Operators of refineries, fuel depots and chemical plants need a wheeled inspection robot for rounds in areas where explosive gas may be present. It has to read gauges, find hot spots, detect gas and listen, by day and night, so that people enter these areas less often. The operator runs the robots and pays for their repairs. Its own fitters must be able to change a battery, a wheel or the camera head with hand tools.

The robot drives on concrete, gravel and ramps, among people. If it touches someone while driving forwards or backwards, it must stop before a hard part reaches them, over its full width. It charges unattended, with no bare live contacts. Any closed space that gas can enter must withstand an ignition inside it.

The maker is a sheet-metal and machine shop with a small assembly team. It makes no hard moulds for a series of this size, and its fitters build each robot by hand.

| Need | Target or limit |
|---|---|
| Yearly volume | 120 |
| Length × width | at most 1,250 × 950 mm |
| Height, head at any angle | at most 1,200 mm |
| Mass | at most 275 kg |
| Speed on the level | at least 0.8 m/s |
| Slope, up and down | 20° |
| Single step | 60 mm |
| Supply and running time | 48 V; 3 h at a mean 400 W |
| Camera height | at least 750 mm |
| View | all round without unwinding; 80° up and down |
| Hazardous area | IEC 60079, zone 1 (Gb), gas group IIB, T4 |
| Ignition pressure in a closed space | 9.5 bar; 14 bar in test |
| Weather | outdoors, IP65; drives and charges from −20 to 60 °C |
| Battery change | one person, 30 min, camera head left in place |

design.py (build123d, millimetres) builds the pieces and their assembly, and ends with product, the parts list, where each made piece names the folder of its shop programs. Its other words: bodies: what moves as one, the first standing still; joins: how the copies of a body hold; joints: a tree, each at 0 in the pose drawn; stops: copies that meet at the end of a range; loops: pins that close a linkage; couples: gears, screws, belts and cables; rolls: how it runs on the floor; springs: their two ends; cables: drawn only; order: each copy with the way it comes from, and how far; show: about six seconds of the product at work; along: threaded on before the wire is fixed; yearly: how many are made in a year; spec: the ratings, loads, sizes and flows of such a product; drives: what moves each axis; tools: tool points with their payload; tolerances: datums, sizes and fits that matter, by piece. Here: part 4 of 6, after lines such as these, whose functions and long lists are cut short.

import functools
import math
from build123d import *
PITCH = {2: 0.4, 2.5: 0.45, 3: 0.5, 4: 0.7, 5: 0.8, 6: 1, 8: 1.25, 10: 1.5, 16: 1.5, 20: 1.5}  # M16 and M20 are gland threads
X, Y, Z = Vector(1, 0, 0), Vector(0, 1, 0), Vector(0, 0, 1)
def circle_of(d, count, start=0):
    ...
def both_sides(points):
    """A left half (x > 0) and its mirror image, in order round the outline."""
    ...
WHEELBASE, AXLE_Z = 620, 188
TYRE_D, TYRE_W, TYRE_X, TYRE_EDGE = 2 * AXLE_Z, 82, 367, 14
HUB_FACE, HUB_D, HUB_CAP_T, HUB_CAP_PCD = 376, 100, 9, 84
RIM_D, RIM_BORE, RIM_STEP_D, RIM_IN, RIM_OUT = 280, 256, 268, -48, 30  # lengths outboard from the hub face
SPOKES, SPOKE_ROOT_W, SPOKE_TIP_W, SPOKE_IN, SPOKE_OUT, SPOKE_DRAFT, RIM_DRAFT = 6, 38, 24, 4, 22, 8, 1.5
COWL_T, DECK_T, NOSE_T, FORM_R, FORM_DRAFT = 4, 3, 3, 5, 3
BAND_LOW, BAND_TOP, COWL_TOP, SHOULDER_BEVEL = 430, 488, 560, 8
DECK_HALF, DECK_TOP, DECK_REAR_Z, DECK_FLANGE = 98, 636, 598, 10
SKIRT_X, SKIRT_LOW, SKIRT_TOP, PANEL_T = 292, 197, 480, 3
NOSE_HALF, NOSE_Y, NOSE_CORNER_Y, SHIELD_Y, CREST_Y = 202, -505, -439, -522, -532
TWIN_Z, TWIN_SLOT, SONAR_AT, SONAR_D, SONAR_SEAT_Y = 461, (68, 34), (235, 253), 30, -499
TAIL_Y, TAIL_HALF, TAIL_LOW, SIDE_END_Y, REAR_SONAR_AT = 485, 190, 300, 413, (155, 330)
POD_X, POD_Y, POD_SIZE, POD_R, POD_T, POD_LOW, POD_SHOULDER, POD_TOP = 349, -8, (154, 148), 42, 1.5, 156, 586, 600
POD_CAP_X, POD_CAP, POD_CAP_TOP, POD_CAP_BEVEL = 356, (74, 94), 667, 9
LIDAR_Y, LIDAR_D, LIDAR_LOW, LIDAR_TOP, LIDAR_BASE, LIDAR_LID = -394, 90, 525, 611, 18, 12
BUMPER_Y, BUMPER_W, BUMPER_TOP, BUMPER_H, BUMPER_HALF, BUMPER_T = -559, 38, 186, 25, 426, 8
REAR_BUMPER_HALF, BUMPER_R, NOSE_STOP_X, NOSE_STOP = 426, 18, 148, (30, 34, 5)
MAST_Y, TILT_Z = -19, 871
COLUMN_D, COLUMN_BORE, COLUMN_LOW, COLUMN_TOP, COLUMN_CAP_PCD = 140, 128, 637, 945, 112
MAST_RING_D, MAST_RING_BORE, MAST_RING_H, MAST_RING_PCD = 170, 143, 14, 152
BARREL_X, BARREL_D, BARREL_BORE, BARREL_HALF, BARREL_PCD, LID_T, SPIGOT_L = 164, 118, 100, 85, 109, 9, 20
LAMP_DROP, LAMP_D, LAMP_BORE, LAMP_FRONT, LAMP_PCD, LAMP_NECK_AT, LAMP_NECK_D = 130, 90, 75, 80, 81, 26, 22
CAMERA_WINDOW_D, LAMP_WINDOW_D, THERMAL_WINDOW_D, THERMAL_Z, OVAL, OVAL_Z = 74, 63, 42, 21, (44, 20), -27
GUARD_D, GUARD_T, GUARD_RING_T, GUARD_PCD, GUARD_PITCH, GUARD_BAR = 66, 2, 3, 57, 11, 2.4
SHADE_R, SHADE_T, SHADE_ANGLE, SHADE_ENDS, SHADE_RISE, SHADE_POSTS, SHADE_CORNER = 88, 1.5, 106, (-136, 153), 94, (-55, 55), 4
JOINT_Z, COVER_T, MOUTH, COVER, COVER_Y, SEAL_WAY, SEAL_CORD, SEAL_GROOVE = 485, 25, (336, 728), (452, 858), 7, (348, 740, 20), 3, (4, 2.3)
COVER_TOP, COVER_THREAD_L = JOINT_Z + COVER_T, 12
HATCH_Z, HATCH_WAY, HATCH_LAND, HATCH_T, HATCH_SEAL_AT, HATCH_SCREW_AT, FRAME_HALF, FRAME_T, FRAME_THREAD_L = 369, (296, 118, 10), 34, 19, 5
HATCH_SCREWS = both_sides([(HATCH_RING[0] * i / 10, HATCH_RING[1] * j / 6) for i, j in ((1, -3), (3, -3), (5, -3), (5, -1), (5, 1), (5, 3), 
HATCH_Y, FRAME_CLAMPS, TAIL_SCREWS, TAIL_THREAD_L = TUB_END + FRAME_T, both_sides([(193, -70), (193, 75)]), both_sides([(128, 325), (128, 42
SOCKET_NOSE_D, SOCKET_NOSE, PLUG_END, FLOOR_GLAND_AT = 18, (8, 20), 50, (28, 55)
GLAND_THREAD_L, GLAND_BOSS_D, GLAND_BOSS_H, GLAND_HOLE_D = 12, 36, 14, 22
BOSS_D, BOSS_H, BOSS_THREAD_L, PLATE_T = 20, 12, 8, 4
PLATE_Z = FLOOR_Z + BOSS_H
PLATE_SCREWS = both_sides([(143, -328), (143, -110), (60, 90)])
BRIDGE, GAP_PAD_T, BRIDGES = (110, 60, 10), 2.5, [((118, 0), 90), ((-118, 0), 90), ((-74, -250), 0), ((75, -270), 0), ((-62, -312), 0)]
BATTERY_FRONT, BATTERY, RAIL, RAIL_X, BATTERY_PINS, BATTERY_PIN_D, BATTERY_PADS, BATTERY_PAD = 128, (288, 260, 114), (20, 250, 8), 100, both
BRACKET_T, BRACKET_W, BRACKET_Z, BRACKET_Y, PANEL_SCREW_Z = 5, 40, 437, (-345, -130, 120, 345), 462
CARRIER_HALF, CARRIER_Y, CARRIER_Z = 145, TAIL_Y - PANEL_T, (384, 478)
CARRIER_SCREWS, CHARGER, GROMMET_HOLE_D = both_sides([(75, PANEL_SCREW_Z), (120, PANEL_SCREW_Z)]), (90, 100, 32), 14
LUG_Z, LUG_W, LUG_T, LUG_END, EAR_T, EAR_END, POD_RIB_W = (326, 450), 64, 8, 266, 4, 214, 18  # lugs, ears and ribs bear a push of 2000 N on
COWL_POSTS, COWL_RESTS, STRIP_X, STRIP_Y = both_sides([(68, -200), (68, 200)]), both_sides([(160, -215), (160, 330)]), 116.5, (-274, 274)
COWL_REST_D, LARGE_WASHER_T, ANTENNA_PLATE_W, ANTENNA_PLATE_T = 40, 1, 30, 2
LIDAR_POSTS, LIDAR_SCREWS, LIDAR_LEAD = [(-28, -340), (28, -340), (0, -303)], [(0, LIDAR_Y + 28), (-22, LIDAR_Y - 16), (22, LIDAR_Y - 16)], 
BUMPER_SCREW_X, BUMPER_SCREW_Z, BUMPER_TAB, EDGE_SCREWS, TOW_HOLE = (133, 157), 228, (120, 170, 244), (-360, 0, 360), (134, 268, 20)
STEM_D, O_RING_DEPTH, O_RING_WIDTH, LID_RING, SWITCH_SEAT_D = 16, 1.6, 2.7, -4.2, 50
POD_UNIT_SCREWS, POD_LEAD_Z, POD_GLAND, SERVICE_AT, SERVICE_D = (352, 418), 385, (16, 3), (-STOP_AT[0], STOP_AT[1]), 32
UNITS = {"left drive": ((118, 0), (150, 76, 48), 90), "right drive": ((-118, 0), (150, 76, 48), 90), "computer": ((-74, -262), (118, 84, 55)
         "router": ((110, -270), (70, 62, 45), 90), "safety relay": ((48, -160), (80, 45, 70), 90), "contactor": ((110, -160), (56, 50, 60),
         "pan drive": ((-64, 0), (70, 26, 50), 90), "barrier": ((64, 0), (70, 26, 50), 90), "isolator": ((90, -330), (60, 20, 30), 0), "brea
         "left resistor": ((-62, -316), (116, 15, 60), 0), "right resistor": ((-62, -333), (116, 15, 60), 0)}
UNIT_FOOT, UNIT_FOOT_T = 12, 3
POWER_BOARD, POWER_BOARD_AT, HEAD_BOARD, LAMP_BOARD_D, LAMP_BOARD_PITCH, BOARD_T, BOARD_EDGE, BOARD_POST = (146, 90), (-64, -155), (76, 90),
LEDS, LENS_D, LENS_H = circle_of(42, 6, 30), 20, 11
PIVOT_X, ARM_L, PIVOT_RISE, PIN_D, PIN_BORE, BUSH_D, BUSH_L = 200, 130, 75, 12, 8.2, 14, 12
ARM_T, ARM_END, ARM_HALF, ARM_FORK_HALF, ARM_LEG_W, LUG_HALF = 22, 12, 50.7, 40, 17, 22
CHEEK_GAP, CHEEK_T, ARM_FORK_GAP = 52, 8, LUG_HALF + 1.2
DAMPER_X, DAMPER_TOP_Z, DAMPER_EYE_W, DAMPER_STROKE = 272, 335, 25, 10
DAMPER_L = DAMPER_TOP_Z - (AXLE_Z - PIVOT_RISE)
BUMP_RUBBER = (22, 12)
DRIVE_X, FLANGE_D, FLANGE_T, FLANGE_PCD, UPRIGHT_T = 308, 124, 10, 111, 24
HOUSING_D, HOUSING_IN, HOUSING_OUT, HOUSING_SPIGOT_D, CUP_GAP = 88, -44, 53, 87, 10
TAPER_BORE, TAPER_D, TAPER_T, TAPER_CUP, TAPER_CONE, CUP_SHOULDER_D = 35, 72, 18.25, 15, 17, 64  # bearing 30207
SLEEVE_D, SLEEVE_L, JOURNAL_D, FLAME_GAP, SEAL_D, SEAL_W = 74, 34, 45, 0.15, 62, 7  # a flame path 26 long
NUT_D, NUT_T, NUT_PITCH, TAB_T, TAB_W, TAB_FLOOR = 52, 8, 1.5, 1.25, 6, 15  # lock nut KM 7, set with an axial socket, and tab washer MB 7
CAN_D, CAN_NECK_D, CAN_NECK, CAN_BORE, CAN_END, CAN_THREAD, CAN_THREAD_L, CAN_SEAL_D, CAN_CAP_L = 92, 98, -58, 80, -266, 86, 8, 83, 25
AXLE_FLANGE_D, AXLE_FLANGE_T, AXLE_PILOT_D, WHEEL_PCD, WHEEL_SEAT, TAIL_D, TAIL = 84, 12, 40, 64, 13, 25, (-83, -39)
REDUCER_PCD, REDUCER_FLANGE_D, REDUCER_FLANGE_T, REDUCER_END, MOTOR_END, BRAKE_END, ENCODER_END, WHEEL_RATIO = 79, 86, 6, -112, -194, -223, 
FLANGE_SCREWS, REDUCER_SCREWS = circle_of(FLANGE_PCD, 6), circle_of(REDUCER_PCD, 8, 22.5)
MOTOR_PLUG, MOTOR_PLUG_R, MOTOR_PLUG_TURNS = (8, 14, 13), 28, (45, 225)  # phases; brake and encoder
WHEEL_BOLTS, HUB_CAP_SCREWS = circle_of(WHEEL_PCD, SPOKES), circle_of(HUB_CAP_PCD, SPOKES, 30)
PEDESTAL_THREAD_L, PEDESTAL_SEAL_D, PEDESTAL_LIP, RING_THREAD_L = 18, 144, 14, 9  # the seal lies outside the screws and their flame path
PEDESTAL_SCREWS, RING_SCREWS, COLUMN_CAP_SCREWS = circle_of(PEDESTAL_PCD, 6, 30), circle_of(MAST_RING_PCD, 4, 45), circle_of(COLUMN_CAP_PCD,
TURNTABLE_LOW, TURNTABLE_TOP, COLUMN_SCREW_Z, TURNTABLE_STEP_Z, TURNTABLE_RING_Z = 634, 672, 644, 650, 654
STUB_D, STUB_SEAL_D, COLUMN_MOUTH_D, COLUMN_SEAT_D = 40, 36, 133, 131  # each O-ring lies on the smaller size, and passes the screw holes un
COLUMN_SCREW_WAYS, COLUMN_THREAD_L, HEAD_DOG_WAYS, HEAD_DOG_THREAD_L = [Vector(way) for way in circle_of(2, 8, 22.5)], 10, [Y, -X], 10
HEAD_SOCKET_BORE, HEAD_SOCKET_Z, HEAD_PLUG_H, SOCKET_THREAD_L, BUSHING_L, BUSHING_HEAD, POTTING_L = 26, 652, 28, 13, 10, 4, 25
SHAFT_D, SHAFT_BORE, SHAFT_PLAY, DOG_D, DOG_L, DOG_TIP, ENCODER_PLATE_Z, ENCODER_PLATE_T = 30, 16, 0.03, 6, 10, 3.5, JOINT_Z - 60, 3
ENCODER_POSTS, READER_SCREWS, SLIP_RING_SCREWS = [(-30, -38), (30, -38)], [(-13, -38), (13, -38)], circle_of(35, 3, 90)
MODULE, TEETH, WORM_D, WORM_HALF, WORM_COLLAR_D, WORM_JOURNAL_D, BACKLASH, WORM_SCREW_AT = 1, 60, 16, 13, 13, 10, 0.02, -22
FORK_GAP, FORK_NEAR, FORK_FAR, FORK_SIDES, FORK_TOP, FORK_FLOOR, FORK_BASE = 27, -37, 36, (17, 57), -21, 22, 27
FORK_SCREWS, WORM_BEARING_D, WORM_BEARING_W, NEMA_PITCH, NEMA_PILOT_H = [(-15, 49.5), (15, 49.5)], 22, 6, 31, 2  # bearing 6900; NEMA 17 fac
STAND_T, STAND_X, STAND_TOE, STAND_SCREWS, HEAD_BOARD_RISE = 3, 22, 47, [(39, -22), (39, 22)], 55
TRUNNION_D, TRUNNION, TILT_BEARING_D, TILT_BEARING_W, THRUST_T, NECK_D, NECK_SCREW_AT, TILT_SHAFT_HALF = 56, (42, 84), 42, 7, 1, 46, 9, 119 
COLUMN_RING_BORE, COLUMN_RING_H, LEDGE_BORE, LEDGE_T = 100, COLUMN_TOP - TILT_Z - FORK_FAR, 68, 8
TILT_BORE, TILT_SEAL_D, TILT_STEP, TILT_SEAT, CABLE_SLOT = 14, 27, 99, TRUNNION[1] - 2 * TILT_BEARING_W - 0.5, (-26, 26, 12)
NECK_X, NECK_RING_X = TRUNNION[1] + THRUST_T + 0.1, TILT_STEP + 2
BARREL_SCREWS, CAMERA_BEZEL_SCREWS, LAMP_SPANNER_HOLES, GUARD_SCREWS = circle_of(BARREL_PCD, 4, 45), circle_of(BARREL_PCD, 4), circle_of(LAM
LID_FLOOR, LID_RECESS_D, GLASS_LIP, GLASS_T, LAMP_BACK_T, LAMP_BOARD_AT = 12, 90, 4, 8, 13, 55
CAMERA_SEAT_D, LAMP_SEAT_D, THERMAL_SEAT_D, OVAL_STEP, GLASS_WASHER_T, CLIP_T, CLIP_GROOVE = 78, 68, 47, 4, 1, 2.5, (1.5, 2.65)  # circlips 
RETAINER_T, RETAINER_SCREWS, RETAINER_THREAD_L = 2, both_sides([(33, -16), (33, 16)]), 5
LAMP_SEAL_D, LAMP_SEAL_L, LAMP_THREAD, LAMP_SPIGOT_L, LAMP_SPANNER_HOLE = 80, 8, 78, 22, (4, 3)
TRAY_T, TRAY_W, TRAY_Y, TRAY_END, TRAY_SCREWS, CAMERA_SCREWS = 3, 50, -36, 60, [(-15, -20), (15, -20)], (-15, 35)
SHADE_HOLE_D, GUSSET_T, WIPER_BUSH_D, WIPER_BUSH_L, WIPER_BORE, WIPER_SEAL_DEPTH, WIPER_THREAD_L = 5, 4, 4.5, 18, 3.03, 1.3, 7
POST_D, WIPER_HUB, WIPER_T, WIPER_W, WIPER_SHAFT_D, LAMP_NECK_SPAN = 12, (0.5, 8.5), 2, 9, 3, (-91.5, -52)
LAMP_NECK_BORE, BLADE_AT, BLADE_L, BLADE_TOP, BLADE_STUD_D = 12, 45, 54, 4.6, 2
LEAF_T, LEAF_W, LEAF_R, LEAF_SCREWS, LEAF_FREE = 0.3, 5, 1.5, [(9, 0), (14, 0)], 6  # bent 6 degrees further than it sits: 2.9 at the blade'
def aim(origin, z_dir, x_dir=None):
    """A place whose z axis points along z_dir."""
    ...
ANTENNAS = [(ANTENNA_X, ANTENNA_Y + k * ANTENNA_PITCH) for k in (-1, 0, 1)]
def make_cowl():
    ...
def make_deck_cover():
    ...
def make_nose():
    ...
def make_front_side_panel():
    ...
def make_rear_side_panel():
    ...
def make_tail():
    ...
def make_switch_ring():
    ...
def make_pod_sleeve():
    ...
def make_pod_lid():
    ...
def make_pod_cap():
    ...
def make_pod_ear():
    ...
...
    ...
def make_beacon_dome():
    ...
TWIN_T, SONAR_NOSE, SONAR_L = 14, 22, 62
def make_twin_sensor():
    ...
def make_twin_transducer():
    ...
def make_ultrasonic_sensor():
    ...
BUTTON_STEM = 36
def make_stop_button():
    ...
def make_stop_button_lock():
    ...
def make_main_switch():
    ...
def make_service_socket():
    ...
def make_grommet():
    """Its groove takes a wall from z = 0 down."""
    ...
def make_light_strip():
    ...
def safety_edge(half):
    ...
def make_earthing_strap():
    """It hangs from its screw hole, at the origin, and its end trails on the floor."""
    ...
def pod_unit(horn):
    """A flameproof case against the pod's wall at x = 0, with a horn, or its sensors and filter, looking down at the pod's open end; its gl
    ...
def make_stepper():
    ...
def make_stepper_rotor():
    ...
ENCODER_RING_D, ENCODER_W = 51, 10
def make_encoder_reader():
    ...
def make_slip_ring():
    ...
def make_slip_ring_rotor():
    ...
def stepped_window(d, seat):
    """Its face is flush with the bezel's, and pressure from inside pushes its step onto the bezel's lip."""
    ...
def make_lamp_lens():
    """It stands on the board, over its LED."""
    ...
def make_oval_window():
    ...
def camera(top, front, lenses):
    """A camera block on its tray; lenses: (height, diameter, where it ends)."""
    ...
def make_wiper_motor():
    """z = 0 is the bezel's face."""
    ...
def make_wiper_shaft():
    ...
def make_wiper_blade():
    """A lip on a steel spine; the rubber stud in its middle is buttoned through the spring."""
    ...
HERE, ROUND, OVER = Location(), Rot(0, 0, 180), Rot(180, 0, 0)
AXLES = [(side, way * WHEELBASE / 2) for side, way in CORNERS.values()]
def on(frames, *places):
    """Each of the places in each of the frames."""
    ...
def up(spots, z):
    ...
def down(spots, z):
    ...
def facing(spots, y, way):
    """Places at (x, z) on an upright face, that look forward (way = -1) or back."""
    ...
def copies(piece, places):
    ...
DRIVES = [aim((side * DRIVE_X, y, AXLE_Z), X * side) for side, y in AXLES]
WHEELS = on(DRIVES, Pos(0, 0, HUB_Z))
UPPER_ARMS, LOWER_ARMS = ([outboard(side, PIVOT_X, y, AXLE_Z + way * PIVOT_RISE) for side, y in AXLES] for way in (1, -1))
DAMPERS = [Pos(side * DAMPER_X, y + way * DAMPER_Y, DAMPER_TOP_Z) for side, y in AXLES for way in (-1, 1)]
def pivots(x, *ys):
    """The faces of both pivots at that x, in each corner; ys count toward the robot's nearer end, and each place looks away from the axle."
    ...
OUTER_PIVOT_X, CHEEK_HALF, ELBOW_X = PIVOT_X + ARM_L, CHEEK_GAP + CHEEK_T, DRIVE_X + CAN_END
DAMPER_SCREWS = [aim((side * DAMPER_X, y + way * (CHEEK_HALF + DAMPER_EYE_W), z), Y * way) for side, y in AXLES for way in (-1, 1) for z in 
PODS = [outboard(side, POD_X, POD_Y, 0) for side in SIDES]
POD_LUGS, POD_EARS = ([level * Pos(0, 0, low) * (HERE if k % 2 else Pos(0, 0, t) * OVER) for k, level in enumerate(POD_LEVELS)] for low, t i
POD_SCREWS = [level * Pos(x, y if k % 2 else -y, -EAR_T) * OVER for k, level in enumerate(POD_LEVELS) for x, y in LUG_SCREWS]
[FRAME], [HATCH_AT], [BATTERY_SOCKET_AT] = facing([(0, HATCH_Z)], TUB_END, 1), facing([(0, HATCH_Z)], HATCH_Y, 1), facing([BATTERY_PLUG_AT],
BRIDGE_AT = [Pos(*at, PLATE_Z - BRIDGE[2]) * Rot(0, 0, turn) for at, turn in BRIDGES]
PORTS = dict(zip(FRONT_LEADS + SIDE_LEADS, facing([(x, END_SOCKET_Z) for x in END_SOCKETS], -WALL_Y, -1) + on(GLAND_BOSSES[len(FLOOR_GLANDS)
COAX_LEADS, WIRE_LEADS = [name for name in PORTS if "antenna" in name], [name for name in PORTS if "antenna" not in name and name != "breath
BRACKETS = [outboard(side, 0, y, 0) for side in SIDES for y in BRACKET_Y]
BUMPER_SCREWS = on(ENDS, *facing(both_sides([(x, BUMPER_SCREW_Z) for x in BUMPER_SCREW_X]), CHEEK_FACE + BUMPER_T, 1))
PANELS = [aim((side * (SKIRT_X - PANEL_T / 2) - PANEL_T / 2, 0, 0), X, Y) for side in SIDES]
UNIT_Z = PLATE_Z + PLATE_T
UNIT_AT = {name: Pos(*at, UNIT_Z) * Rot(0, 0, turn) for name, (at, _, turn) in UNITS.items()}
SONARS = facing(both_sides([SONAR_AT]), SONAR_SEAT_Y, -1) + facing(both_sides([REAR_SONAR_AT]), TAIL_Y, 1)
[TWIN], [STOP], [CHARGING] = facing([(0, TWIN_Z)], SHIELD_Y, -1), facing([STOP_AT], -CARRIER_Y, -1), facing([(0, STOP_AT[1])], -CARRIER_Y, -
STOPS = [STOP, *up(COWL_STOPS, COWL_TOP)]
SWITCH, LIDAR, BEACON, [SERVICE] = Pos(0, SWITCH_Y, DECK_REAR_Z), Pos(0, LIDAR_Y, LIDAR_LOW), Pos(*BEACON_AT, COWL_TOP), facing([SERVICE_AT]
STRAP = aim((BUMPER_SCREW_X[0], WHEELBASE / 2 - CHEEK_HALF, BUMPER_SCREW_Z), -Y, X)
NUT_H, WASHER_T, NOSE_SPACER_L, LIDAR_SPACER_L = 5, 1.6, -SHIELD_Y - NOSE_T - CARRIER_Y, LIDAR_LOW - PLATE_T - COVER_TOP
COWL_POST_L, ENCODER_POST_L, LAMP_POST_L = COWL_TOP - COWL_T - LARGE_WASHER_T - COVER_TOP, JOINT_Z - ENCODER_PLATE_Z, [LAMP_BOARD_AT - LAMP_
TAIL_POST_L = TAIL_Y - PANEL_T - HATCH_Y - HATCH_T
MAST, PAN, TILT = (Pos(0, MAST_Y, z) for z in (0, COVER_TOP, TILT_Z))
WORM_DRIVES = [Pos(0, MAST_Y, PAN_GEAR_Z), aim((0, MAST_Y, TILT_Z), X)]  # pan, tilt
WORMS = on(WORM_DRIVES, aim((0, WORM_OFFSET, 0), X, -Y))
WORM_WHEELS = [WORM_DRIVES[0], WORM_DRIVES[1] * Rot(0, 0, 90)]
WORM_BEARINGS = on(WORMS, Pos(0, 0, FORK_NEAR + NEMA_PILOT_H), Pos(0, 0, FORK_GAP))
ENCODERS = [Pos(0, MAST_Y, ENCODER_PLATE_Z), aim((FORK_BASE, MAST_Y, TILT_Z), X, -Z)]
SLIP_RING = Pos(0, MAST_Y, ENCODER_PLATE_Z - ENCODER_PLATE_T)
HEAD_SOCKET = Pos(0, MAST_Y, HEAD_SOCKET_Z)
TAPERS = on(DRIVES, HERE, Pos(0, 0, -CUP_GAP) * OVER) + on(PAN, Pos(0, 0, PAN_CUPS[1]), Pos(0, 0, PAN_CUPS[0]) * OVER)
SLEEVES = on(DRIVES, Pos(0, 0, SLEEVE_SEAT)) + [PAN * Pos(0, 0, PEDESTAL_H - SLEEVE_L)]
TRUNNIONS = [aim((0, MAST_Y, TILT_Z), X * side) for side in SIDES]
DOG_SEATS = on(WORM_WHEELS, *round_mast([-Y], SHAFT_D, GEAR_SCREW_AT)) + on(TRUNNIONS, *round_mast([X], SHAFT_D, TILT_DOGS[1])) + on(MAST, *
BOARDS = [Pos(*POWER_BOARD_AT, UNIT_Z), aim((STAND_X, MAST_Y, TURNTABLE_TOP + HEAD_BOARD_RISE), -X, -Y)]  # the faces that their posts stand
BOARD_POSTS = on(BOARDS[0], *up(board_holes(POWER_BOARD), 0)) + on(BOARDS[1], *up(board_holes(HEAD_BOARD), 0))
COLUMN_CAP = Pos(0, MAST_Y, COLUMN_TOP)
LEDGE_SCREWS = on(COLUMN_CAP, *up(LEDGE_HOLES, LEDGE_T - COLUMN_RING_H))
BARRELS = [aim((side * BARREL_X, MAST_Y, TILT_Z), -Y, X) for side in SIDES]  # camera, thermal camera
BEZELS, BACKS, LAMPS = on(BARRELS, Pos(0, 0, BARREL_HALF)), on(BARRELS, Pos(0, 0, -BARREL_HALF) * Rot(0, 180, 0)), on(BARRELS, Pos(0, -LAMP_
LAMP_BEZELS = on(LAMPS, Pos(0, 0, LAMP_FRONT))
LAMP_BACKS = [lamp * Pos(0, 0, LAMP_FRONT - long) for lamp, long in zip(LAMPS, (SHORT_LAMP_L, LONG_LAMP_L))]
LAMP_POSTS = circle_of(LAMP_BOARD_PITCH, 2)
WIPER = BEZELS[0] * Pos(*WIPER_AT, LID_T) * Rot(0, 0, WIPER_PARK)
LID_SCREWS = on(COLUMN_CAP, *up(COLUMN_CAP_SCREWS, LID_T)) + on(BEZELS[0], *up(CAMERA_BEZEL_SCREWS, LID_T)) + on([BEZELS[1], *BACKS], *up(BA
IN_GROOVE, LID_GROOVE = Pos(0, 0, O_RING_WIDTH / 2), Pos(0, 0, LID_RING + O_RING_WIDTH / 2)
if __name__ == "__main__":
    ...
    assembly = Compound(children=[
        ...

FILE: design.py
        *copies(tube(16, 8.4, WASHER_T), on(HATCH_AT, *up(HATCH_SCREWS, HATCH_T))),  # Hatch washer
        *copies(cap_screw(8, 30), on(HATCH_AT, *up(HATCH_SCREWS, HATCH_T + WASHER_T))),  # Hatch screw
        *copies(make_hull_socket(), [PORTS[name] for name in WIRE_LEADS]),  # Hull socket
        *copies(make_lead_plug(), [PORTS[name] for name in WIRE_LEADS]),  # Lead plug
        *copies(make_hull_socket(), [PORTS[name] for name in COAX_LEADS]),  # Antenna socket
        *copies(make_lead_plug(), [PORTS[name] for name in COAX_LEADS]),  # Antenna plug
        PORTS["breather"] * make_breather(),  # Breather-1
        *copies(gland(20, 10.2), on(GLAND_BOSSES[:len(FLOOR_GLANDS)], Pos(0, 0, GLAND_BOSS_H))),  # Drive cable gland

        Pos(0, 0, PLATE_Z) * make_equipment_plate(),  # Equipment plate-1
        *copies(make_heat_bridge(), BRIDGE_AT),  # Heat bridge
        *copies(make_gap_pad(), BRIDGE_AT),  # Gap pad
        *copies(boxed_unit(*UNITS["left drive"][1], fins=4), [UNIT_AT["left drive"], UNIT_AT["right drive"]]),  # Servo driver
        UNIT_AT["computer"] * boxed_unit(*UNITS["computer"][1], fins=5),  # Computer-1
        UNIT_AT["converter"] * boxed_unit(*UNITS["converter"][1], fins=2),  # Converter-1
        UNIT_AT["router"] * boxed_unit(*UNITS["router"][1]),  # Router-1
        UNIT_AT["safety relay"] * boxed_unit(*UNITS["safety relay"][1]),  # Safety relay-1
        UNIT_AT["contactor"] * boxed_unit(*UNITS["contactor"][1]),  # Contactor-1
        UNIT_AT["inertial sensor"] * boxed_unit(*UNITS["inertial sensor"][1]),  # Inertial sensor-1
        UNIT_AT["pan drive"] * boxed_unit(*UNITS["pan drive"][1]),  # Pan driver-1
        UNIT_AT["barrier"] * boxed_unit(*UNITS["barrier"][1]),  # Edge barrier-1
        UNIT_AT["isolator"] * boxed_unit(*UNITS["isolator"][1]),  # Antenna isolator-1
        UNIT_AT["breaker"] * boxed_unit(*UNITS["breaker"][1]),  # Circuit breaker-1
        *copies(boxed_unit(*UNITS["left resistor"][1]), [UNIT_AT["left resistor"], UNIT_AT["right resistor"]]),  # Brake resistor
        *copies(cap_screw(4, 8), up(UNIT_SCREWS, UNIT_Z + UNIT_FOOT_T) + on(CHARGING, *up(circle_of(CHARGER[0] + UNIT_FOOT, 2), UNIT_FOOT_T)) + facing(BATTERY_SOCKET_SCREWS, BULKHEAD_BACK + UNIT_FOOT_T, 1)),  # Unit screw, thread lock
        *copies(standoff(3, 5.5, BOARD_POST), BOARD_POSTS),  # Board post
        BOARDS[0] * Pos(0, 0, BOARD_POST) * make_distribution_board(),  # Distribution board-1
        BOARDS[1] * Pos(0, 0, BOARD_POST) * make_head_board(),  # Head board-1
        *copies(button_screw(3, 6), on(BOARD_POSTS, Pos(0, 0, BOARD_POST + BOARD_T)) + on(LAMPS, *up(LAMP_POSTS, LAMP_BOARD_AT + BOARD_T))),  # Board screw
        BATTERY_SOCKET_AT * make_battery_socket(),  # Battery socket-1
        Pos(0, BATTERY_FRONT, BATTERY_Z) * make_battery(),  # Battery-1
        *copies(tube(12, 6.4, WASHER_T), up(PLATE_SCREWS, UNIT_Z)),  # Floor washer
        *copies(cap_screw(6, 12), up(PLATE_SCREWS, UNIT_Z + WASHER_T)),  # Floor screw

        *copies(make_upper_wishbone(), UPPER_ARMS),  # Upper wishbone
        *copies(make_lower_wishbone(), LOWER_ARMS),  # Lower wishbone
        *copies(make_upright(), on(DRIVES, Pos(0, 0, FLANGE_T))),  # Upright
        *copies(make_pivot_bush(), pivots(PIVOT_X, ARM_HALF, -ARM_HALF)),  # Wishbone bush
        *copies(make_pivot_bush(), pivots(OUTER_PIVOT_X, LUG_HALF, -LUG_HALF)),  # Upright bush
        *copies(make_inner_pivot_sleeve(), pivots(PIVOT_X, CHEEK_GAP)),  # Inner pivot sleeve
        *copies(make_outer_pivot_sleeve(), pivots(OUTER_PIVOT_X, ARM_FORK_GAP)),  # Outer pivot sleeve
        *copies(cap_screw(8, 130), pivots(PIVOT_X, CHEEK_HALF)),  # Inner pivot screw
        *copies(cap_screw(8, 90), pivots(OUTER_PIVOT_X, ARM_FORK_HALF)),  # Outer pivot screw
        *copies(nut(8, 13, 9.2), pivots(PIVOT_X, -CHEEK_HALF)),  # Inner pivot nut
        *copies(nut(8, 13, 9.2), pivots(OUTER_PIVOT_X, -ARM_FORK_HALF)),  # Outer pivot nut
        *copies(make_damper_body(), DAMPERS),  # Damper body
        *copies(make_damper_rod(), DAMPERS),  # Damper rod
        *copies(make_damper_foot(), DAMPERS),  # Damper foot
        *copies(tube(BUMP_RUBBER[0], 9.7, BUMP_RUBBER[1]), on(DAMPERS, Pos(0, 0, FOOT_TOP + 5))),  # Bump rubber
        *copies(make_coil_spring(), on(DAMPERS, Pos(0, 0, FOOT_TOP))),  # Coil spring
        *copies(shoulder_screw(DAMPER_EYE_W), DAMPER_SCREWS),  # Damper screw
        *copies(nut(10, 16, 5), on(DAMPER_SCREWS[::2], Pos(0, 0, -DAMPER_EYE_W - CHEEK_T) * OVER)),  # Damper nut

        *copies(make_bearing_housing(), DRIVES),  # Bearing housing
        *copies(make_taper_cup(), TAPERS),  # Taper bearing cup
        *copies(make_taper_cone(), TAPERS),  # Taper bearing cone
        *copies(make_flame_sleeve(), SLEEVES),  # Flame sleeve
        *copies(lip_seal(JOURNAL_D, SEAL_D, SEAL_W), on(SLEEVES, Pos(0, 0, SLEEVE_L) * OVER)),  # Shaft seal
        *copies(make_axle(), DRIVES),  # Axle
        *copies(make_tab_washer(), on(TAPERS[1::2], Pos(0, 0, TAPER_T))),  # Tab washer
        *copies(make_lock_nut(), on(TAPERS[1::2], Pos(0, 0, TAPER_T + TAB_T))),  # Bearing lock nut
        *copies(make_axle_key(), DRIVES),  # Axle key
        *copies(make_wheel_reducer(), DRIVES),  # Wheel reducer
        *copies(make_wheel_reducer_output(), DRIVES),  # Wheel reducer output
        *copies(make_wheel_motor(), DRIVES),  # Wheel motor
        *copies(make_wheel_motor_rotor(), DRIVES),  # Wheel motor rotor
        *copies(make_wheel_brake(), DRIVES),  # Wheel brake
        *copies(make_wheel_encoder(), DRIVES),  # Wheel encoder
        *copies(make_motor_plug(), on(DRIVES, Rot(0, 0, MOTOR_PLUG_TURNS[0]))),  # Motor plug
        *copies(make_motor_plug(), on(DRIVES, Rot(0, 0, MOTOR_PLUG_TURNS[1]))),  # Signal plug
        *copies(cap_screw(4, 16), on(DRIVES, *down(REDUCER_SCREWS, HOUSING_IN - REDUCER_FLANGE_T))),  # Reducer screw
        *copies(o_ring(HOUSING_SPIGOT_D), on(DRIVES, Pos(0, 0, SPIGOT_RING) * IN_GROOVE)),  # Housing O-ring
        *copies(make_drive_can(), DRIVES),  # Drive can
        *copies(o_ring(CAN_SEAL_D), on(DRIVES, Pos(0, 0, CAP_RING) * IN_GROOVE)),  # Drive cap O-ring
        *copies(make_drive_cap(), DRIVES),  # Drive cap
        *copies(make_drive_cap_ring(), DRIVES),  # Drive cap ring
        *copies(make_elbow_gland(), [aim((side * ELBOW_X, y, AXLE_Z), X * -side, Y * -y) for side, y in AXLES]),  # Elbow gland
        *copies(cap_screw(6, 35), on(DRIVES, *down(FLANGE_SCREWS, -FLANGE_T))),  # Flange screw

        *copies(make_rim(), WHEELS),  # Rim
        *copies(make_tyre(), on(WHEELS, Pos(0, 0, TYRE_X - HUB_FACE))),  # Tyre
        *copies(cap_screw(8, 25), on(WHEELS, *up(WHEEL_BOLTS, WHEEL_SEAT))),  # Wheel bolt
        *copies(make_hub_cap(), on(WHEELS, Pos(0, 0, SPOKE_OUT))),  # Hub cap
        *copies(countersunk_screw(3, 16), on(WHEELS, *up(HUB_CAP_SCREWS, SPOKE_OUT + HUB_CAP_T))),  # Hub cap screw

        HERE * make_front_bumper_plate(),  # Front bumper plate-1
        ROUND * make_rear_bumper_plate(),  # Rear bumper plate-1
        HERE * safety_edge(BUMPER_HALF),  # Front safety edge-1
        ROUND * safety_edge(REAR_BUMPER_HALF),  # Rear safety edge-1
        *copies(cap_screw(5, 16), on([HERE, ROUND], *down([(x, EDGE_SCREW_Y) for x in EDGE_SCREWS], BUMPER_TOP - 16))),  # Edge screw
        *copies(make_nose_stop(), facing(both_sides([(NOSE_STOP_X, BUMPER_TOP)]), NOSE_Y + NOSE_T + 0.7 + NOSE_STOP[2], -1)),  # Nose stop
        *copies(tube(16, 8.4, WASHER_T), BUMPER_SCREWS),  # Bumper washer
        *copies(cap_screw(8, 20), on(BUMPER_SCREWS, Pos(0, 0, WASHER_T))),  # Bumper screw
        STRAP * make_earthing_strap(),  # Earthing strap-1
        STRAP * Pos(0, 0, 4) * cap_screw(8, 12),  # Strap screw-1

        *copies(make_pod_sleeve(), PODS),  # Pod sleeve
        *copies(make_pod_rib(), on(PODS, *[Pos(0, 0, z - EAR_T) for z in LUG_Z])),  # Pod rib
        *copies(make_pod_ear(), POD_EARS),  # Pod ear
        *copies(cap_screw(8, 12), POD_SCREWS),  # Pod screw
        *copies(make_pod_lid(), on(PODS, Pos(0, 0, POD_SHOULDER))),  # Pod lid
        *copies(make_pod_cap(), up(both_sides([(POD_CAP_X, POD_Y)]), POD_TOP)),  # Pod cap
        PODS[0] * Pos(POD_T - POD_SIZE[0] / 2, 0, 0) * pod_unit(horn=False),  # Gas detector-1
        PODS[1] * Pos(POD_T - POD_SIZE[0] / 2, 0, 0) * pod_unit(horn=True),  # Sounder-1
        *copies(button_screw(5, 10), on(PODS, *[aim((-POD_SIZE[0] / 2, 0, z), -X) for z in POD_UNIT_SCREWS])),  # Pod unit screw

        *copies(make_front_side_panel(), PANELS),  # Front side panel
        *copies(make_rear_side_panel(), PANELS),  # Rear side panel
        HERE * make_tail(),  # Tail-1
        *copies(standoff(5, 8, TAIL_POST_L), on(HATCH_AT, *up(HATCH_POSTS, HATCH_T))),  # Tail post
        *copies(button_screw(5, 8), on(BRACKETS, aim((SKIRT_X, 0, PANEL_SCREW_Z), X)) + facing(TAIL_SCREWS, TAIL_Y, 1)),  # Panel screw
        HERE * make_nose(),  # Nose-1
        *copies(tube(10, 5.3, NOSE_SPACER_L), facing(CARRIER_SCREWS, -CARRIER_Y, -1)),  # Nose spacer
        *copies(button_screw(5, 45), facing(CARRIER_SCREWS, SHIELD_Y, -1)),  # Nose screw
        CHARGING * make_charging_receiver(),  # Charging receiver-1
        *copies(make_stop_button(), STOPS),  # Emergency stop button
        *copies(make_stop_button_lock(), STOPS),  # Stop button lock
        SWITCH * Pos(0, 0, -3) * make_main_switch(),  # Main switch-1
        SWITCH * make_switch_ring(),  # Switch ring-1
        SERVICE * make_service_socket(),  # Service socket-1
        *copies(nut(22, 27, NUT_H), [STOP * Pos(0, 0, -BRACKET_T - NUT_H), SWITCH * Pos(0, 0, -7 - NUT_H), SERVICE * Pos(0, 0, -PANEL_T - NUT_H), *on(STOPS[1:], Pos(0, 0, -COWL_T - NUT_H))]),  # Button nut
        *copies(make_grommet(), facing([(0, TWIN_Z)], -CARRIER_Y, -1)),  # Grommet
        TWIN * make_twin_sensor(),  # Twin ultrasonic sensor-1
        *copies(make_twin_transducer(), on(TWIN, *up(circle_of(TWIN_SLOT[0] - TWIN_SLOT[1], 2), TWIN_T - 8))),  # Twin transducer
        *copies(make_ultrasonic_sensor(), SONARS),  # Ultrasonic sensor
        *copies(nut(SONAR_D, 36, NUT_H), on(SONARS, HERE, Pos(0, 0, -NOSE_T - NUT_H)) + on(SONARS[:2], Pos(0, 0, NUT_H) * Rot(0, 0, 30))),  # Sensor nut
        HERE * make_cowl(),  # Cowl-1
        *copies(standoff(5, 8, COWL_POST_L), up(COWL_POSTS, COVER_TOP)),  # Cowl post
        *copies(tube(15, 5.3, LARGE_WASHER_T), up(COWL_POSTS, COVER_TOP + COWL_POST_L) + up(COWL_POSTS, COWL_TOP)),  # Cowl washer
        *copies(button_screw(5, 12), up(COWL_POSTS, COWL_TOP + LARGE_WASHER_T)),  # Cowl screw
        *copies(tube(COWL_REST_D, 0, COWL_POST_L + LARGE_WASHER_T), up(COWL_RESTS, COVER_TOP)),  # Cowl rest
        Pos(0, 0, COWL_TOP - COWL_T - ANTENNA_PLATE_T) * make_antenna_plate(),  # Antenna plate-1
        *copies(make_antenna(), up(ANTENNAS, COWL_TOP)),  # Antenna
        BEACON * make_beacon_base(),  # Beacon base-1
        BEACON * make_beacon_dome(),  # Beacon dome-1
        *copies(nut(STEM_D, 22, NUT_H), up(ANTENNAS, COWL_TOP - COWL_T - ANTENNA_PLATE_T - NUT_H) + [BEACON * Pos(0, 0, -COWL_T - NUT_H), TWIN * Pos(0, 0, -NOSE_T - NUT_H)]),  # Stem nut
        *copies(make_light_strip(), up(both_sides([(STRIP_X, 0)]), COWL_TOP)),  # Light strip
        HERE * make_deck_cover(),  # Deck cover-1
        *copies(tube(10, 5.3, LIDAR_SPACER_L), up(LIDAR_POSTS, COVER_TOP)),  # Lidar spacer
        Pos(0, 0, LIDAR_LOW - PLATE_T) * make_lidar_plate(),  # Lidar plate-1
        *copies(cap_screw(5, 25), up(LIDAR_POSTS, LIDAR_LOW)),  # Lidar plate screw
        LIDAR * make_lidar_base(),  # Lidar base-1
        LIDAR * make_lidar_window(),  # Lidar window-1
        LIDAR * make_lidar_lid(),  # Lidar lid-1
        *copies(button_screw(5, 10), down(LIDAR_SCREWS, LIDAR_LOW - PLATE_T)),  # Lidar screw

        PAN * make_pedestal(),  # Pedestal-1
        Pos(0, MAST_Y, COVER_TOP - SEAL_GROOVE[1] + SEAL_CORD / 2) * cord_ring(PEDESTAL_SEAL_D, SEAL_CORD),  # Pedestal O-ring-1
        *copies(countersunk_screw(6, 40), on(PAN, *down(PEDESTAL_SCREWS, -COVER_T))),  # Pedestal screw
        PAN * make_pan_spindle(),  # Pan spindle-1
        HEAD_SOCKET * make_head_socket(),  # Head socket-1
        HEAD_SOCKET * make_head_plug(),  # Head plug-1
        MAST * Pos(0, 0, TURNTABLE_RING_Z) * IN_GROOVE * o_ring(STUB_SEAL_D),  # Spindle O-ring-1
        MAST * Pos(0, 0, TURNTABLE_LOW) * make_turntable(),  # Turntable-1
        MAST * Pos(0, 0, DECK_TOP) * make_mast_ring(),  # Mast ring-1
        *copies(countersunk_screw(3, 25), on(MAST, *up(RING_SCREWS, DECK_TOP + MAST_RING_H))),  # Mast ring screw
        *copies(make_worm_wheel(), WORM_WHEELS),  # Worm wheel
        *copies(set_screw(DOG_D, DOG_L), on(DOG_SEATS, Pos(0, 0, DOG_L - DOG_TIP))),  # Dog screw
        *copies(make_worm_bracket(), WORM_DRIVES),  # Worm bracket
        *copies(make_worm(), WORMS),  # Worm
        *copies(tube(WORM_BEARING_D, 13.8, WORM_BEARING_W), WORM_BEARINGS),  # Worm bearing outer ring
        *copies(tube(13.8, WORM_JOURNAL_D, WORM_BEARING_W), WORM_BEARINGS),  # Worm bearing inner ring
        *copies(make_stepper(), on(WORMS, Pos(0, 0, FORK_NEAR))),  # Stepper motor
        *copies(make_stepper_rotor(), on(WORMS, Pos(0, 0, FORK_NEAR))),  # Stepper rotor
        *copies(cap_screw(3, 14), on(WORM_DRIVES, *[aim((-FORK_GAP, y, z), X) for y, z in MOTOR_SCREWS])),  # Stepper screw
        *copies(set_screw(3, 4), on(WORMS, aim((6, 0, WORM_SCREW_AT), X))),  # Worm set screw
        *copies(cap_screw(5, 12), on(WORM_DRIVES[0], *down(FORK_SCREWS, FORK_FLOOR))),  # Pan bracket screw
        *copies(tube(10, 5.3, 1), LEDGE_SCREWS),  # Worm bracket washer
        *copies(cap_screw(5, 16), on(LEDGE_SCREWS, Pos(0, 0, 1))),  # Worm bracket screw
        *copies(tube(ENCODER_RING_D, SHAFT_D, ENCODER_W), on(ENCODERS, Pos(0, 0, 1))),  # Encoder ring
        *copies(make_encoder_reader(), ENCODERS),  # Encoder reader
        *copies(cap_screw(3, 14), on(ENCODERS, *up(READER_SCREWS, ENCODER_W))),  # Reader screw
        *copies(standoff(4, 7, ENCODER_POST_L), on(MAST, *down(ENCODER_POSTS, JOINT_Z))),  # Encoder post
        SLIP_RING * make_encoder_plate(),  # Encoder plate-1
        *copies(cap_screw(4, 8), on(SLIP_RING, *down(ENCODER_POSTS, 0))),  # Encoder plate screw, thread lock
        SLIP_RING * make_slip_ring(),  # Slip ring-1
        SLIP_RING * make_slip_ring_rotor(),  # Slip ring rotor-1
        *copies(button_screw(3, 6), on(SLIP_RING, *down(SLIP_RING_SCREWS, -2.5))),  # Slip ring screw

        MAST * Pos(0, 0, TURNTABLE_TOP) * make_board_stand(),  # Board stand-1
        *copies(cap_screw(4, 10), on(MAST, *up(STAND_SCREWS, TURNTABLE_TOP + STAND_T))),  # Stand screw, thread lock
        MAST * Pos(0, 0, TURNTABLE_RING_Z) * IN_GROOVE * o_ring(COLUMN_SEAT_D),  # Column O-ring-1
        TILT * make_column(),  # Column-1
        *copies(countersunk_screw(4, 12), on(MAST, *round_mast(COLUMN_SCREW_WAYS, COLUMN_D, COLUMN_SCREW_Z))),  # Column screw

        COLUMN_CAP * make_column_ring(),  # Column ring-1
        COLUMN_CAP * make_column_cap(),  # Column cap-1
        COLUMN_CAP * LID_GROOVE * o_ring(COLUMN_RING_BORE),  # Column cap O-ring-1
        *copies(make_trunnion(), TRUNNIONS),  # Trunnion
        *copies(tube(TILT_BEARING_D, 36.1, TILT_BEARING_W), on(TRUNNIONS, Pos(0, 0, TILT_SEAT))),  # Tilt bearing outer ring
        *copies(tube(36, SHAFT_D, TILT_BEARING_W), on(TRUNNIONS, Pos(0, 0, TILT_SEAT))),  # Tilt bearing inner ring
        *copies(lip_seal(SHAFT_D - SHAFT_PLAY, TILT_BEARING_D, TILT_BEARING_W), on(TRUNNIONS, Pos(0, 0, TRUNNION[1]) * OVER)),  # Tilt seal
        *copies(tube(52, SHAFT_D + 0.3, THRUST_T), on(TRUNNIONS, Pos(0, 0, TRUNNION[1]))),  # Thrust washer
        TRUNNIONS[0] * make_tilt_shaft(),  # Tilt shaft-1
        *copies(make_line_bushing(), on(TRUNNIONS, Pos(0, 0, TILT_SHAFT_HALF))),  # Line bushing
        *copies(o_ring(TILT_SEAL_D), on(TRUNNIONS, Pos(0, 0, NECK_RING_X) * IN_GROOVE)),  # Neck O-ring
        *copies(make_barrel_neck(), on(TRUNNIONS, Pos(0, 0, NECK_X))),  # Barrel neck
        BARRELS[0] * make_camera_barrel(),  # Camera barrel-1
        BARRELS[1] * make_thermal_barrel(),  # Thermal barrel-1
        BEZELS[0] * make_camera_bezel(),  # Camera bezel-1
        BEZELS[1] * make_thermal_bezel(),  # Thermal bezel-1
        *copies(make_barrel_back(), BACKS),  # Barrel back
        *copies(o_ring(BARREL_BORE), on(BEZELS + BACKS, LID_GROOVE)),  # Barrel O-ring
        *copies(countersunk_screw(3, 16), LID_SCREWS),  # Lid screw
        BEZELS[0] * stepped_window(CAMERA_WINDOW_D, CAMERA_SEAT_D),  # Camera window-1
        BEZELS[0] * Pos(0, 0, CLIP_FACE) * tube(CAMERA_SEAT_D - 0.3, CAMERA_SEAT_D - 8, GLASS_WASHER_T),  # Camera window washer-1
        BEZELS[0] * Pos(0, 0, CLIP_FACE) * circlip(CAMERA_SEAT_D),  # Camera window circlip-1
        BEZELS[1] * Pos(0, THERMAL_Z, GLASS_BACK) * tube(THERMAL_SEAT_D - 0.3, 0, GLASS_T),  # Thermal window-1
        BEZELS[1] * Pos(0, OVAL_Z, LID_T - GLASS_LIP) * make_oval_window(),  # Oval window-1
        BEZELS[1] * Pos(0, 0, GLASS_BACK - RETAINER_T) * make_window_retainer(),  # Window retainer-1
        *copies(button_screw(3, 6), on(BEZELS[1], *down(RETAINER_SCREWS, GLASS_BACK - RETAINER_T))),  # Retainer screw
        BEZELS[1] * Pos(0, THERMAL_Z, LID_T) * make_guard_ring(),  # Guard ring-1
        BEZELS[1] * Pos(0, THERMAL_Z, LID_T + GUARD_RING_T) * make_window_guard(),  # Window guard-1
        *copies(button_screw(2.5, 8), on(BEZELS[1] * Pos(0, THERMAL_Z), *up(GUARD_SCREWS, LID_T + GUARD_RING_T + GUARD_T))),  # Guard screw
        *copies(make_camera_tray(), BARRELS),  # Camera tray
        *copies(button_screw(3, 6), on(BARRELS, *up(TRAY_SCREWS, TRAY_BACK + TRAY_T))),  # Tray screw, thread lock
        BARRELS[0] * camera(26, 50, [(0, 50, 78)]),  # Zoom camera-1
        BARRELS[1] * camera(40, 50, [(THERMAL_Z, 34, 79), (OVAL_Z, 16, 79)]),  # Thermal camera-1
        *copies(button_screw(3, 8), on(BARRELS, *[aim((0, TRAY_Y - TRAY_T, z), -Y) for z in CAMERA_SCREWS])),  # Camera screw, thread lock
        *copies(make_shade_post(), on(BARRELS, *[aim((0, BARREL_D / 2, z), Y) for z in SHADE_POSTS])),  # Shade post
        *copies(make_sunshade(), on(BARRELS, Pos(0, SHADE_RISE, 0))),  # Sunshade
        *copies(button_screw(4, 8), on(BARRELS, *[aim((0, SHADE_RISE + SHADE_T, z), Y) for z in SHADE_POSTS])),  # Shade screw
        *copies(make_lamp_neck(), on(BARRELS, aim((0, LAMP_NECK_SPAN[0], LAMP_NECK_AT), Y))),  # Lamp neck
        *copies(tube(LAMP_NECK_BORE - 0.04, 2.5, POTTING_L), on(BARRELS, aim((0, (sum(LAMP_NECK_SPAN) - POTTING_L) / 2, LAMP_NECK_AT), Y))),  # Neck potting
        *copies(make_lamp_gusset(), on(LAMPS, aim((GUSSET_T / 2, LAMP_D / 2, LAMP_NECK_AT + LAMP_NECK_D / 2 - 0.1), -X, Z))),  # Lamp gusset
        LAMPS[0] * make_short_lamp_body(),  # Short lamp body-1
        LAMPS[1] * make_long_lamp_body(),  # Long lamp body-1
        *copies(make_lamp_back(), LAMP_BACKS),  # Lamp back
        *copies(standoff(3, 5.5, LAMP_POST_L[0]), on(LAMP_BACKS[0], *up(LAMP_POSTS, LAMP_BACK_T))),  # Short lamp post
        *copies(standoff(3, 5.5, LAMP_POST_L[1]), on(LAMP_BACKS[1], *up(LAMP_POSTS, LAMP_BACK_T))),  # Long lamp post
        *copies(make_lamp_board(), on(LAMPS, Pos(0, 0, LAMP_BOARD_AT))),  # Lamp board
        *copies(make_lamp_lens(), on(LAMPS, *up(LEDS, LAMP_BOARD_AT + BOARD_T))),  # Lamp lens
        *copies(make_lamp_bezel(), LAMP_BEZELS),  # Lamp bezel
        *copies(o_ring(LAMP_SEAL_D), on(LAMP_BEZELS, LID_GROOVE)),  # Lamp O-ring
        *copies(stepped_window(LAMP_WINDOW_D, LAMP_SEAT_D), LAMP_BEZELS),  # Lamp window
        *copies(tube(LAMP_SEAT_D - 0.3, LAMP_SEAT_D - 8, GLASS_WASHER_T), on(LAMP_BEZELS, Pos(0, 0, CLIP_FACE))),  # Lamp window washer
        *copies(circlip(LAMP_SEAT_D), on(LAMP_BEZELS, Pos(0, 0, CLIP_FACE))),  # Lamp window circlip
        WIPER * make_wiper_motor(),  # Wiper motor-1
        WIPER * make_wiper_shaft(),  # Wiper shaft-1
        WIPER * Pos(0, 0, -WIPER_SEAL_DEPTH) * make_wiper_bush(),  # Wiper bush-1
        WIPER * Pos(0, 0, -WIPER_SEAL_DEPTH / 2) * cord_ring((WIPER_SHAFT_D + WIPER_BUSH_D) / 2, 1),  # Wiper O-ring-1
        WIPER * make_wiper_hub(),  # Wiper hub-1
        WIPER * aim((-5, 0, sum(WIPER_HUB) / 2), -X) * set_screw(2.5, 4),  # Wiper set screw-1
        WIPER * Pos(0, 0, WIPER_HUB[1]) * make_wiper_arm(),  # Wiper arm-1
        WIPER * make_wiper_spring(),  # Wiper spring-1
        *copies(cap_screw(2, 3), on(WIPER, *down(LEAF_SCREWS, LEAF_ROOT))),  # Wiper spring screw, thread lock
        WIPER * make_wiper_blade(),  # Wiper blade-1
    ])


# ================================================================ the product
STEEL, STRONG, STAINLESS, ALU, ALU_SHEET = "mild steel S235", "structural steel S355", "stainless steel 304", "aluminium 6061-T6", "aluminium 5052-H32"
BLACK, GREY, HULL_PAINT, POLISHED, BRIGHT = "#1b1c20 paint", "#3c3d42 paint", "#232428 paint", "polished stainless steel", "polished aluminium"
MADE = {
    (STEEL, HULL_PAINT): ["Floor boss", "Battery rail", "Gland boss", "Shell bracket", "Panel stay", "End carrier", "Pod lug", "Nose stop", "Bearing housing", "Drive can", "Drive cap"],
    (STRONG, HULL_PAINT): ["Hull tub", "Hull end wall", "Hatch frame", "Bulkhead", "Hull flange", "Floor rib", "Cheek", "Front bumper plate", "Rear bumper plate"],
    (ALU, "black anodised aluminium"): ["Hull cover", "Battery hatch"],
    (STEEL, GREY): ["Pod sleeve", "Pod rib", "Pod ear"],
    ("ASA", GREY): ["Pod lid", "Pod cap"],
    ("ABS", BLACK): ["Cowl", "Deck cover"],
    ("ABS", "#2e2f33 paint"): ["Nose"],
    (ALU_SHEET, "#2e2f33 paint"): ["Front side panel", "Rear side panel", "Tail"],
    (ALU_SHEET, "aluminium"): ["Equipment plate", "Heat bridge", "Lidar plate", "Encoder plate", "Antenna plate"],
    ("aluminium 7075-T6", "black anodised aluminium"): ["Upper wishbone", "Lower wishbone", "Upright"],
    (ALU, "aluminium"): ["Pedestal", "Turntable", "Worm bracket"],
    (ALU, BRIGHT): ["Hub cap", "Switch ring"],
    ("aluminium A356", BRIGHT): ["Rim"],
    ("spring steel", "blackened steel"): ["Coil spring"],
    ("alloy steel 42CrMo4", "zinc steel"): ["Axle"],
    ("alloy steel 42CrMo4", "steel"): ["Worm"],
    ("phosphor bronze", "bronze"): ["Flame sleeve", "Wiper bush"],
    ("stainless spring steel 301", "stainless steel"): ["Wiper spring"],
    ("stainless steel 420", "stainless steel"): ["Inner pivot sleeve", "Outer pivot sleeve"],
    (STAINLESS, "stainless steel"): ["Pan spindle", "Board stand", "Tilt shaft", "Column ring", "Camera tray", "Window retainer", "Drive cap ring"],
    (STAINLESS, POLISHED): ["Mast ring", "Column", "Column cap", "Trunnion", "Barrel neck", "Camera barrel", "Thermal barrel", "Camera bezel", "Thermal bezel", "Barrel back", "Window guard", "Guard ring",
                            "Shade post", "Sunshade", "Lamp neck", "Lamp gusset", "Short lamp body", "Long lamp body", "Lamp back", "Lamp bezel", "Wiper hub", "Wiper arm"],
    ("FR4", "green"): ["Distribution board", "Head board"],
    ("FR4", "white"): ["Lamp board"],
}
STANDARD = {
    "ISO4762 M10x35": ["Cover screw"], "ISO4762 M8x130": ["Inner pivot screw"], "ISO4762 M8x90": ["Outer pivot screw"], "ISO4762 M8x25": ["Wheel bolt"], "ISO4762 M8x20": ["Bumper screw"],
    "ISO4762 M8x30": ["Hatch screw"], "ISO4762 M8x12": ["Strap screw", "Pod screw"], "ISO4762 M6x35": ["Flange screw"], "ISO4762 M6x12": ["Floor screw"],
    "ISO4762 M2x3": ["Wiper spring screw, thread lock"], "ISO4762 M5x25": ["Lidar plate screw"], "ISO4762 M5x16": ["Edge screw", "Worm bracket screw"], "ISO4762 M5x12": ["Pan bracket screw"],
    "ISO4762 M4x16": ["Reducer screw"], "ISO4762 M4x10": ["Stand screw, thread lock"], "ISO4762 M4x8": ["Unit screw, thread lock", "Encoder plate screw, thread lock"], "ISO4762 M3x14": ["Stepper screw", "Reader screw"],
    "ISO7380 M5x45": ["Nose screw"], "ISO7380 M5x12": ["Cowl screw"], "ISO7380 M5x10": ["Pod unit screw", "Lidar screw"], "ISO7380 M5x8": ["Panel screw"], "ISO7380 M4x8": ["Shade screw"],
    "ISO7380 M3x8": ["Camera screw, thread lock"], "ISO7380 M3x6": ["Board screw", "Slip ring screw", "Tray screw, thread lock", "Retainer screw"], "ISO7380 M2.5x8": ["Guard screw"],
    "ISO10642 M6x40": ["Pedestal screw"], "ISO10642 M4x12": ["Column screw"], "ISO10642 M3x25": ["Mast ring screw"], "ISO10642 M3x16": ["Hub cap screw", "Lid screw"],
    "ISO4026 M6x10": ["Dog screw"], "ISO4026 M3x4": ["Worm set screw"], "ISO4026 M2.5x4": ["Wiper set screw"], "ISO7040 M8": ["Inner pivot nut", "Outer pivot nut"], "ISO4035 M10": ["Damper nut"],
    "ISO7089 M10": ["Cover washer"], "ISO7089 M8": ["Bumper washer", "Hatch washer"], "ISO7089 M6": ["Floor washer"], "ISO7089 M5": ["Worm bracket washer"], "BEARING 6900": ["Worm bearing outer ring", "Worm bearing inner ring"],
}


def thread(male, d, start, end, pitch=None):
    """start and end: points, or heights on the z axis."""
    start, end = ([0, 0, p] if isinstance(p, (int, float)) else list(p) for p in (start, end))
    return {"male": male, "d": d, "pitch": pitch or PITCH[d], "from": start, "to": end}


def bought(name, material, finish, grams, *threads):
    return {"bought": name, "material": material, "finish": finish, "grams": grams, **({"threads": list(threads)} if threads else {})}


def post(d, long, grams):
    return bought(f"male-female hexagon standoff M{d} x {long} + {STANDOFF_STUD}, steel", "steel", "zinc steel", grams, thread(True, d, 0, -STANDOFF_STUD), thread(False, d, long, long - min(long - 1.5, 2.5 * d)))


def ring_seal(spigot):
    return bought(f"O-ring {spigot - 4} x 2, NBR 70", "rubber NBR", "black rubber", 1)


def window_clip(seat, grams):
    return bought(f"bore circlip DIN 472 {seat} x {CLIP_T}", "spring steel", "blackened steel", grams) | {"flexible": True}


def window_washer(seat):
    return bought(f"PTFE washer {seat - 8} x {seat} x {GLASS_WASHER_T}", "PTFE", "black plastic", 2)


def cased(name, grams, finish="black anodised aluminium"):
    return bought(name, "aluminium", finish, grams)


def pane(name, material, grams):
    return bought(name, material, "#2c2e30 glass", grams)


GEAR_MOTOR = "servo gear motor 48 V 400 W 1.27 N m 3000 rpm, two-stage planetary reducer 60:1 with hollow shaft 25, spring brake 24 V 1.5 N m, encoder 2500 lines, two flat sockets"
STEPPER, WIPER_MOTOR = "hybrid stepper motor, NEMA 17 face, 60 long, 2.1 A, 0.65 N m", "planetary gear motor 12 x 36, 24 V 2 W, 256:1, 0.2 N m, with encoder"
DAMPER, TAPER = f"coil-over damper without spring, {DAMPER_L} between eyes of 12, stroke 20", "taper roller bearing 30207, 35 x 72 x 18.25"
TILT_BEARING, SLIP, ENCODER = "ball bearing 61806-2RS, 30 x 42 x 7", "capsule slip ring 22, 18 ways 2 A with Ethernet", "absolute magnetic ring encoder, bore 30, 17 bit, SSI, 5 V"
SCANNER, TWIN_SONAR, FLASHER = "3D lidar, 16 lines, 12 V 8 W, Ex mb", "twin ultrasonic sensor 12 V with a switching output, Ex mb", "LED beacon 24 V 2 W, red, Ex mb"
STOP_BUTTON = "emergency stop button with key release, mushroom 60, stem M22, two break contacts 60 V 4 A, Ex de"
SOCKET_THREADS, PLUG_THREAD = [thread(True, 20, 0, -GLAND_THREAD_L), thread(True, SOCKET_NOSE_D, *SOCKET_NOSE[::-1], 1)], thread(False, SOCKET_NOSE_D, *SOCKET_NOSE, 1)
BUSH = bought("flanged composite bush 12 x 14 x 12, flange 20", "steel with a PTFE lining", "zinc steel", 4.9)
STEM, BUTTON = thread(True, STEM_D, 0, -STEM_L), thread(True, 22, 0, -BUTTON_STEM, 1.5)
POD_THREADS = [thread(False, 5, (0, 0, z), (12, 0, z)) for z in POD_UNIT_SCREWS]
CAMERA_THREADS = [thread(False, 3, (0, TRAY_Y, z), (0, TRAY_Y + 6, z)) for z in CAMERA_SCREWS]
BOUGHT = {
    "Tyre": bought(f"solid antistatic tyre {TYRE_D} x {TYRE_W}, for bonding to a rim of {RIM_D}", "rubber NR", "black rubber", 4400),
    "Cover seal": bought("O-ring cord 3, joined to 2140 long, NBR 70", "rubber NBR", "black rubber", 19),
    "Hatch seal": bought("O-ring cord 3, joined to 840 long, NBR 70", "rubber NBR", "black rubber", 7),
    "Battery pad": bought(f"self-adhesive rubber buffer {BATTERY_PAD[0]} x {BATTERY_PAD[1]}", "rubber EPDM", "black rubber", 10),
    "Gap pad": bought(f"self-adhesive thermal gap pad {BRIDGE[0] - 4} x {BRIDGE[1] - 4} x {GAP_PAD_T}, 3 W/m K", "silicone", "grey rubber", 40),
    "Hull socket": bought("flameproof bulkhead socket M20 x 1.5, coded, 8 poles to 12 A, with potted tails, Ex db", "brass, nickel-plated", "nickel", 55, *SOCKET_THREADS),
    "Lead plug": bought("coded plug with screw ring, 8 poles to 12 A, for cables of 4 to 7, Ex db", "brass, nickel-plated", "nickel", 45, PLUG_THREAD),
    "Antenna socket": bought("flameproof coaxial bulkhead socket M20 x 1.5, 50 Ohm, with a potted tail, Ex db", "brass, nickel-plated", "nickel", 55, *SOCKET_THREADS),
    "Antenna plug": bought("coaxial plug with screw ring, 50 Ohm", "brass, nickel-plated", "nickel", 45, PLUG_THREAD),
    "Breather": bought("flameproof breather M20 x 1.5 with a sintered vent, Ex db, IP66", "stainless steel 316", "stainless steel", 65, SOCKET_THREADS[0]),
    "Head socket": bought("flameproof bulkhead socket M20 x 1.5, keyed, 18 poles 2 A, with potted tails, Ex db", "brass, nickel-plated", "nickel", 45, SOCKET_THREADS[0], thread(True, SOCKET_NOSE_D, *HEAD_NOSE[::-1], 1)),
    "Head plug": bought("keyed plug with screw ring and side outlet, 18 poles 2 A", "brass, nickel-plated", "nickel", 25, thread(False, SOCKET_NOSE_D, *HEAD_NOSE, 1)),
    "Line bushing": bought("flameproof line bushing M16 x 1.5 with potted cores, Ex db", "brass, nickel-plated", "nickel", 20, thread(True, 16, 0, -BUSHING_L)),
    "Neck potting": bought("epoxy sealing compound for flameproof entries", "epoxy resin", "black plastic", 4),
    "Motor plug": bought("keyed, latching crimp plug, 3 poles 15 A, 30 A peak", "PA6", "yellow plastic", 3), "Signal plug": bought("keyed, latching crimp plug, 12 poles 2 A", "PA6", "black plastic", 2),
    "Drive cable gland": bought("flameproof cable gland M20 x 1.5, Ex db, for cables of 7 to 11", "brass, nickel-plated", "nickel", 75, thread(True, 20, 0, -GLAND_THREAD_L)),
    "Elbow gland": bought("flameproof elbow cable gland M20 x 1.5, Ex db, for cables of 7 to 11", "brass, nickel-plated", "nickel", 160, thread(True, 20, 0, -GLAND_THREAD_L)),
    "Servo driver": cased("two-axis servo driver 48 V, 2 x 12 A, 30 A peak, CANopen, with brake chopper at 56 V, safe torque off, encoder outputs, and brake outputs on a supply of their own with a release input", 650),
    "Computer": cased("fanless computer 12 V 25 W with Ethernet, CAN, RS-485 and 24 V inputs and outputs", 750),
    "Converter": cased("DC-DC converter 48 V to 24 V 10 A and 12 V 5 A", 320, "aluminium"),
    "Router": cased("5G and Wi-Fi router with Ethernet switch, 12 V 6 W, for three outside antennas", 260),
    "Safety relay": bought("configurable safety relay 24 V: inputs for three stop buttons, two safety edges, five near switches, reset and muting; speed monitor for four encoders; five contacts of 6 A; status output", "PA6", "yellow plastic", 190),
    "Contactor": bought("sealed DC contactor 48 V, two poles of 60 A, coil 24 V 4 W with suppressor", "PA6", "black plastic", 200),
    "Inertial sensor": cased("inertial sensor, 6 axes, 12 V, CAN", 30),
    "Pan driver": cased("stepper driver 24 V 2.5 A, CANopen, with SSI encoder input and separate motor and logic supplies", 120),
    "Edge barrier": bought("isolating barrier [Ex ia] IIB for two safety edges of 8.2 kOhm, 24 V", "PA6", "blue plastic", 130),
    "Antenna isolator": cased("radio isolator [Ex ia] IIB, three coaxial ways, 0.6 to 6 GHz", 110, "aluminium"),
    "Circuit breaker": bought("electronic circuit breaker 24 V, four channels set from 1 to 6 A, with remote reset", "PA6", "grey plastic", 70),
    "Brake resistor": cased("flat brake resistor 6.8 Ohm, 150 W on a heat sink, 500 W for 30 s, with thermal switch", 260, "aluminium"),
    "Battery": bought("slide-in LiFePO4 battery 48 V 30 Ah, high-temperature cells (discharge to 70 C, charge to 60 C), with protection board and gauge on CAN, thermistor, heating mat, "
                      "switched main contactor, 100 A fuse, and a charge port with its own switch and 15 A fuse", "steel case", "blue paint", 14500),
    "Battery socket": bought("floating drawer socket, 2 poles 100 A, 2 poles 15 A, 8 signal poles", "PA6", "black plastic", 70),
    "Board post": post(3, BOARD_POST, 2), "Cowl post": post(5, COWL_POST_L, 19), "Tail post": post(5, TAIL_POST_L, 27), "Encoder post": post(4, ENCODER_POST_L, 19), "Short lamp post": post(3, LAMP_POST_L[0], 10), "Long lamp post": post(3, LAMP_POST_L[1], 20),
    "Nose spacer": bought(f"spacer sleeve 5.3 x 10 x {NOSE_SPACER_L}", "aluminium", "aluminium", 6), "Lidar spacer": bought(f"spacer sleeve 5.3 x 10 x {LIDAR_SPACER_L}", "aluminium", "aluminium", 2),
    "Cowl washer": bought("large washer M5, 5.3 x 15 x 1, ISO 7093-1", "stainless steel 316", "stainless steel", 1.2),
    "Cowl rest": bought(f"round rubber cord {COWL_REST_D}, cut to {COWL_POST_L + LARGE_WASHER_T}", "rubber EPDM", "black rubber", 70),
    "Wishbone bush": BUSH, "Upright bush": BUSH,
    "Damper screw": bought(f"shoulder screw 12 x {DAMPER_EYE_W}, M10, ISO 7379, 12.9", "alloy steel", "zinc flake steel", 46, thread(True, 10, -DAMPER_EYE_W, -DAMPER_EYE_W - 16)),
    "Bump rubber": bought(f"bump stop for a damper rod of 10, {BUMP_RUBBER[0]} x {BUMP_RUBBER[1]}", "rubber NR", "black rubber", 4),
    "Damper body": bought(DAMPER, "aluminium", "black anodised aluminium", 190),
    "Damper rod": bought(DAMPER, "steel", "chrome", 70, thread(True, 10, FOOT_TOP + 5, FOOT_TOP - 15, 1)),
    "Damper foot": bought("damper foot with spring seat, eye 12, M10 x 1", "aluminium", "black anodised aluminium", 70, thread(False, 10, FOOT_TOP + 5, FOOT_TOP - 15, 1)),
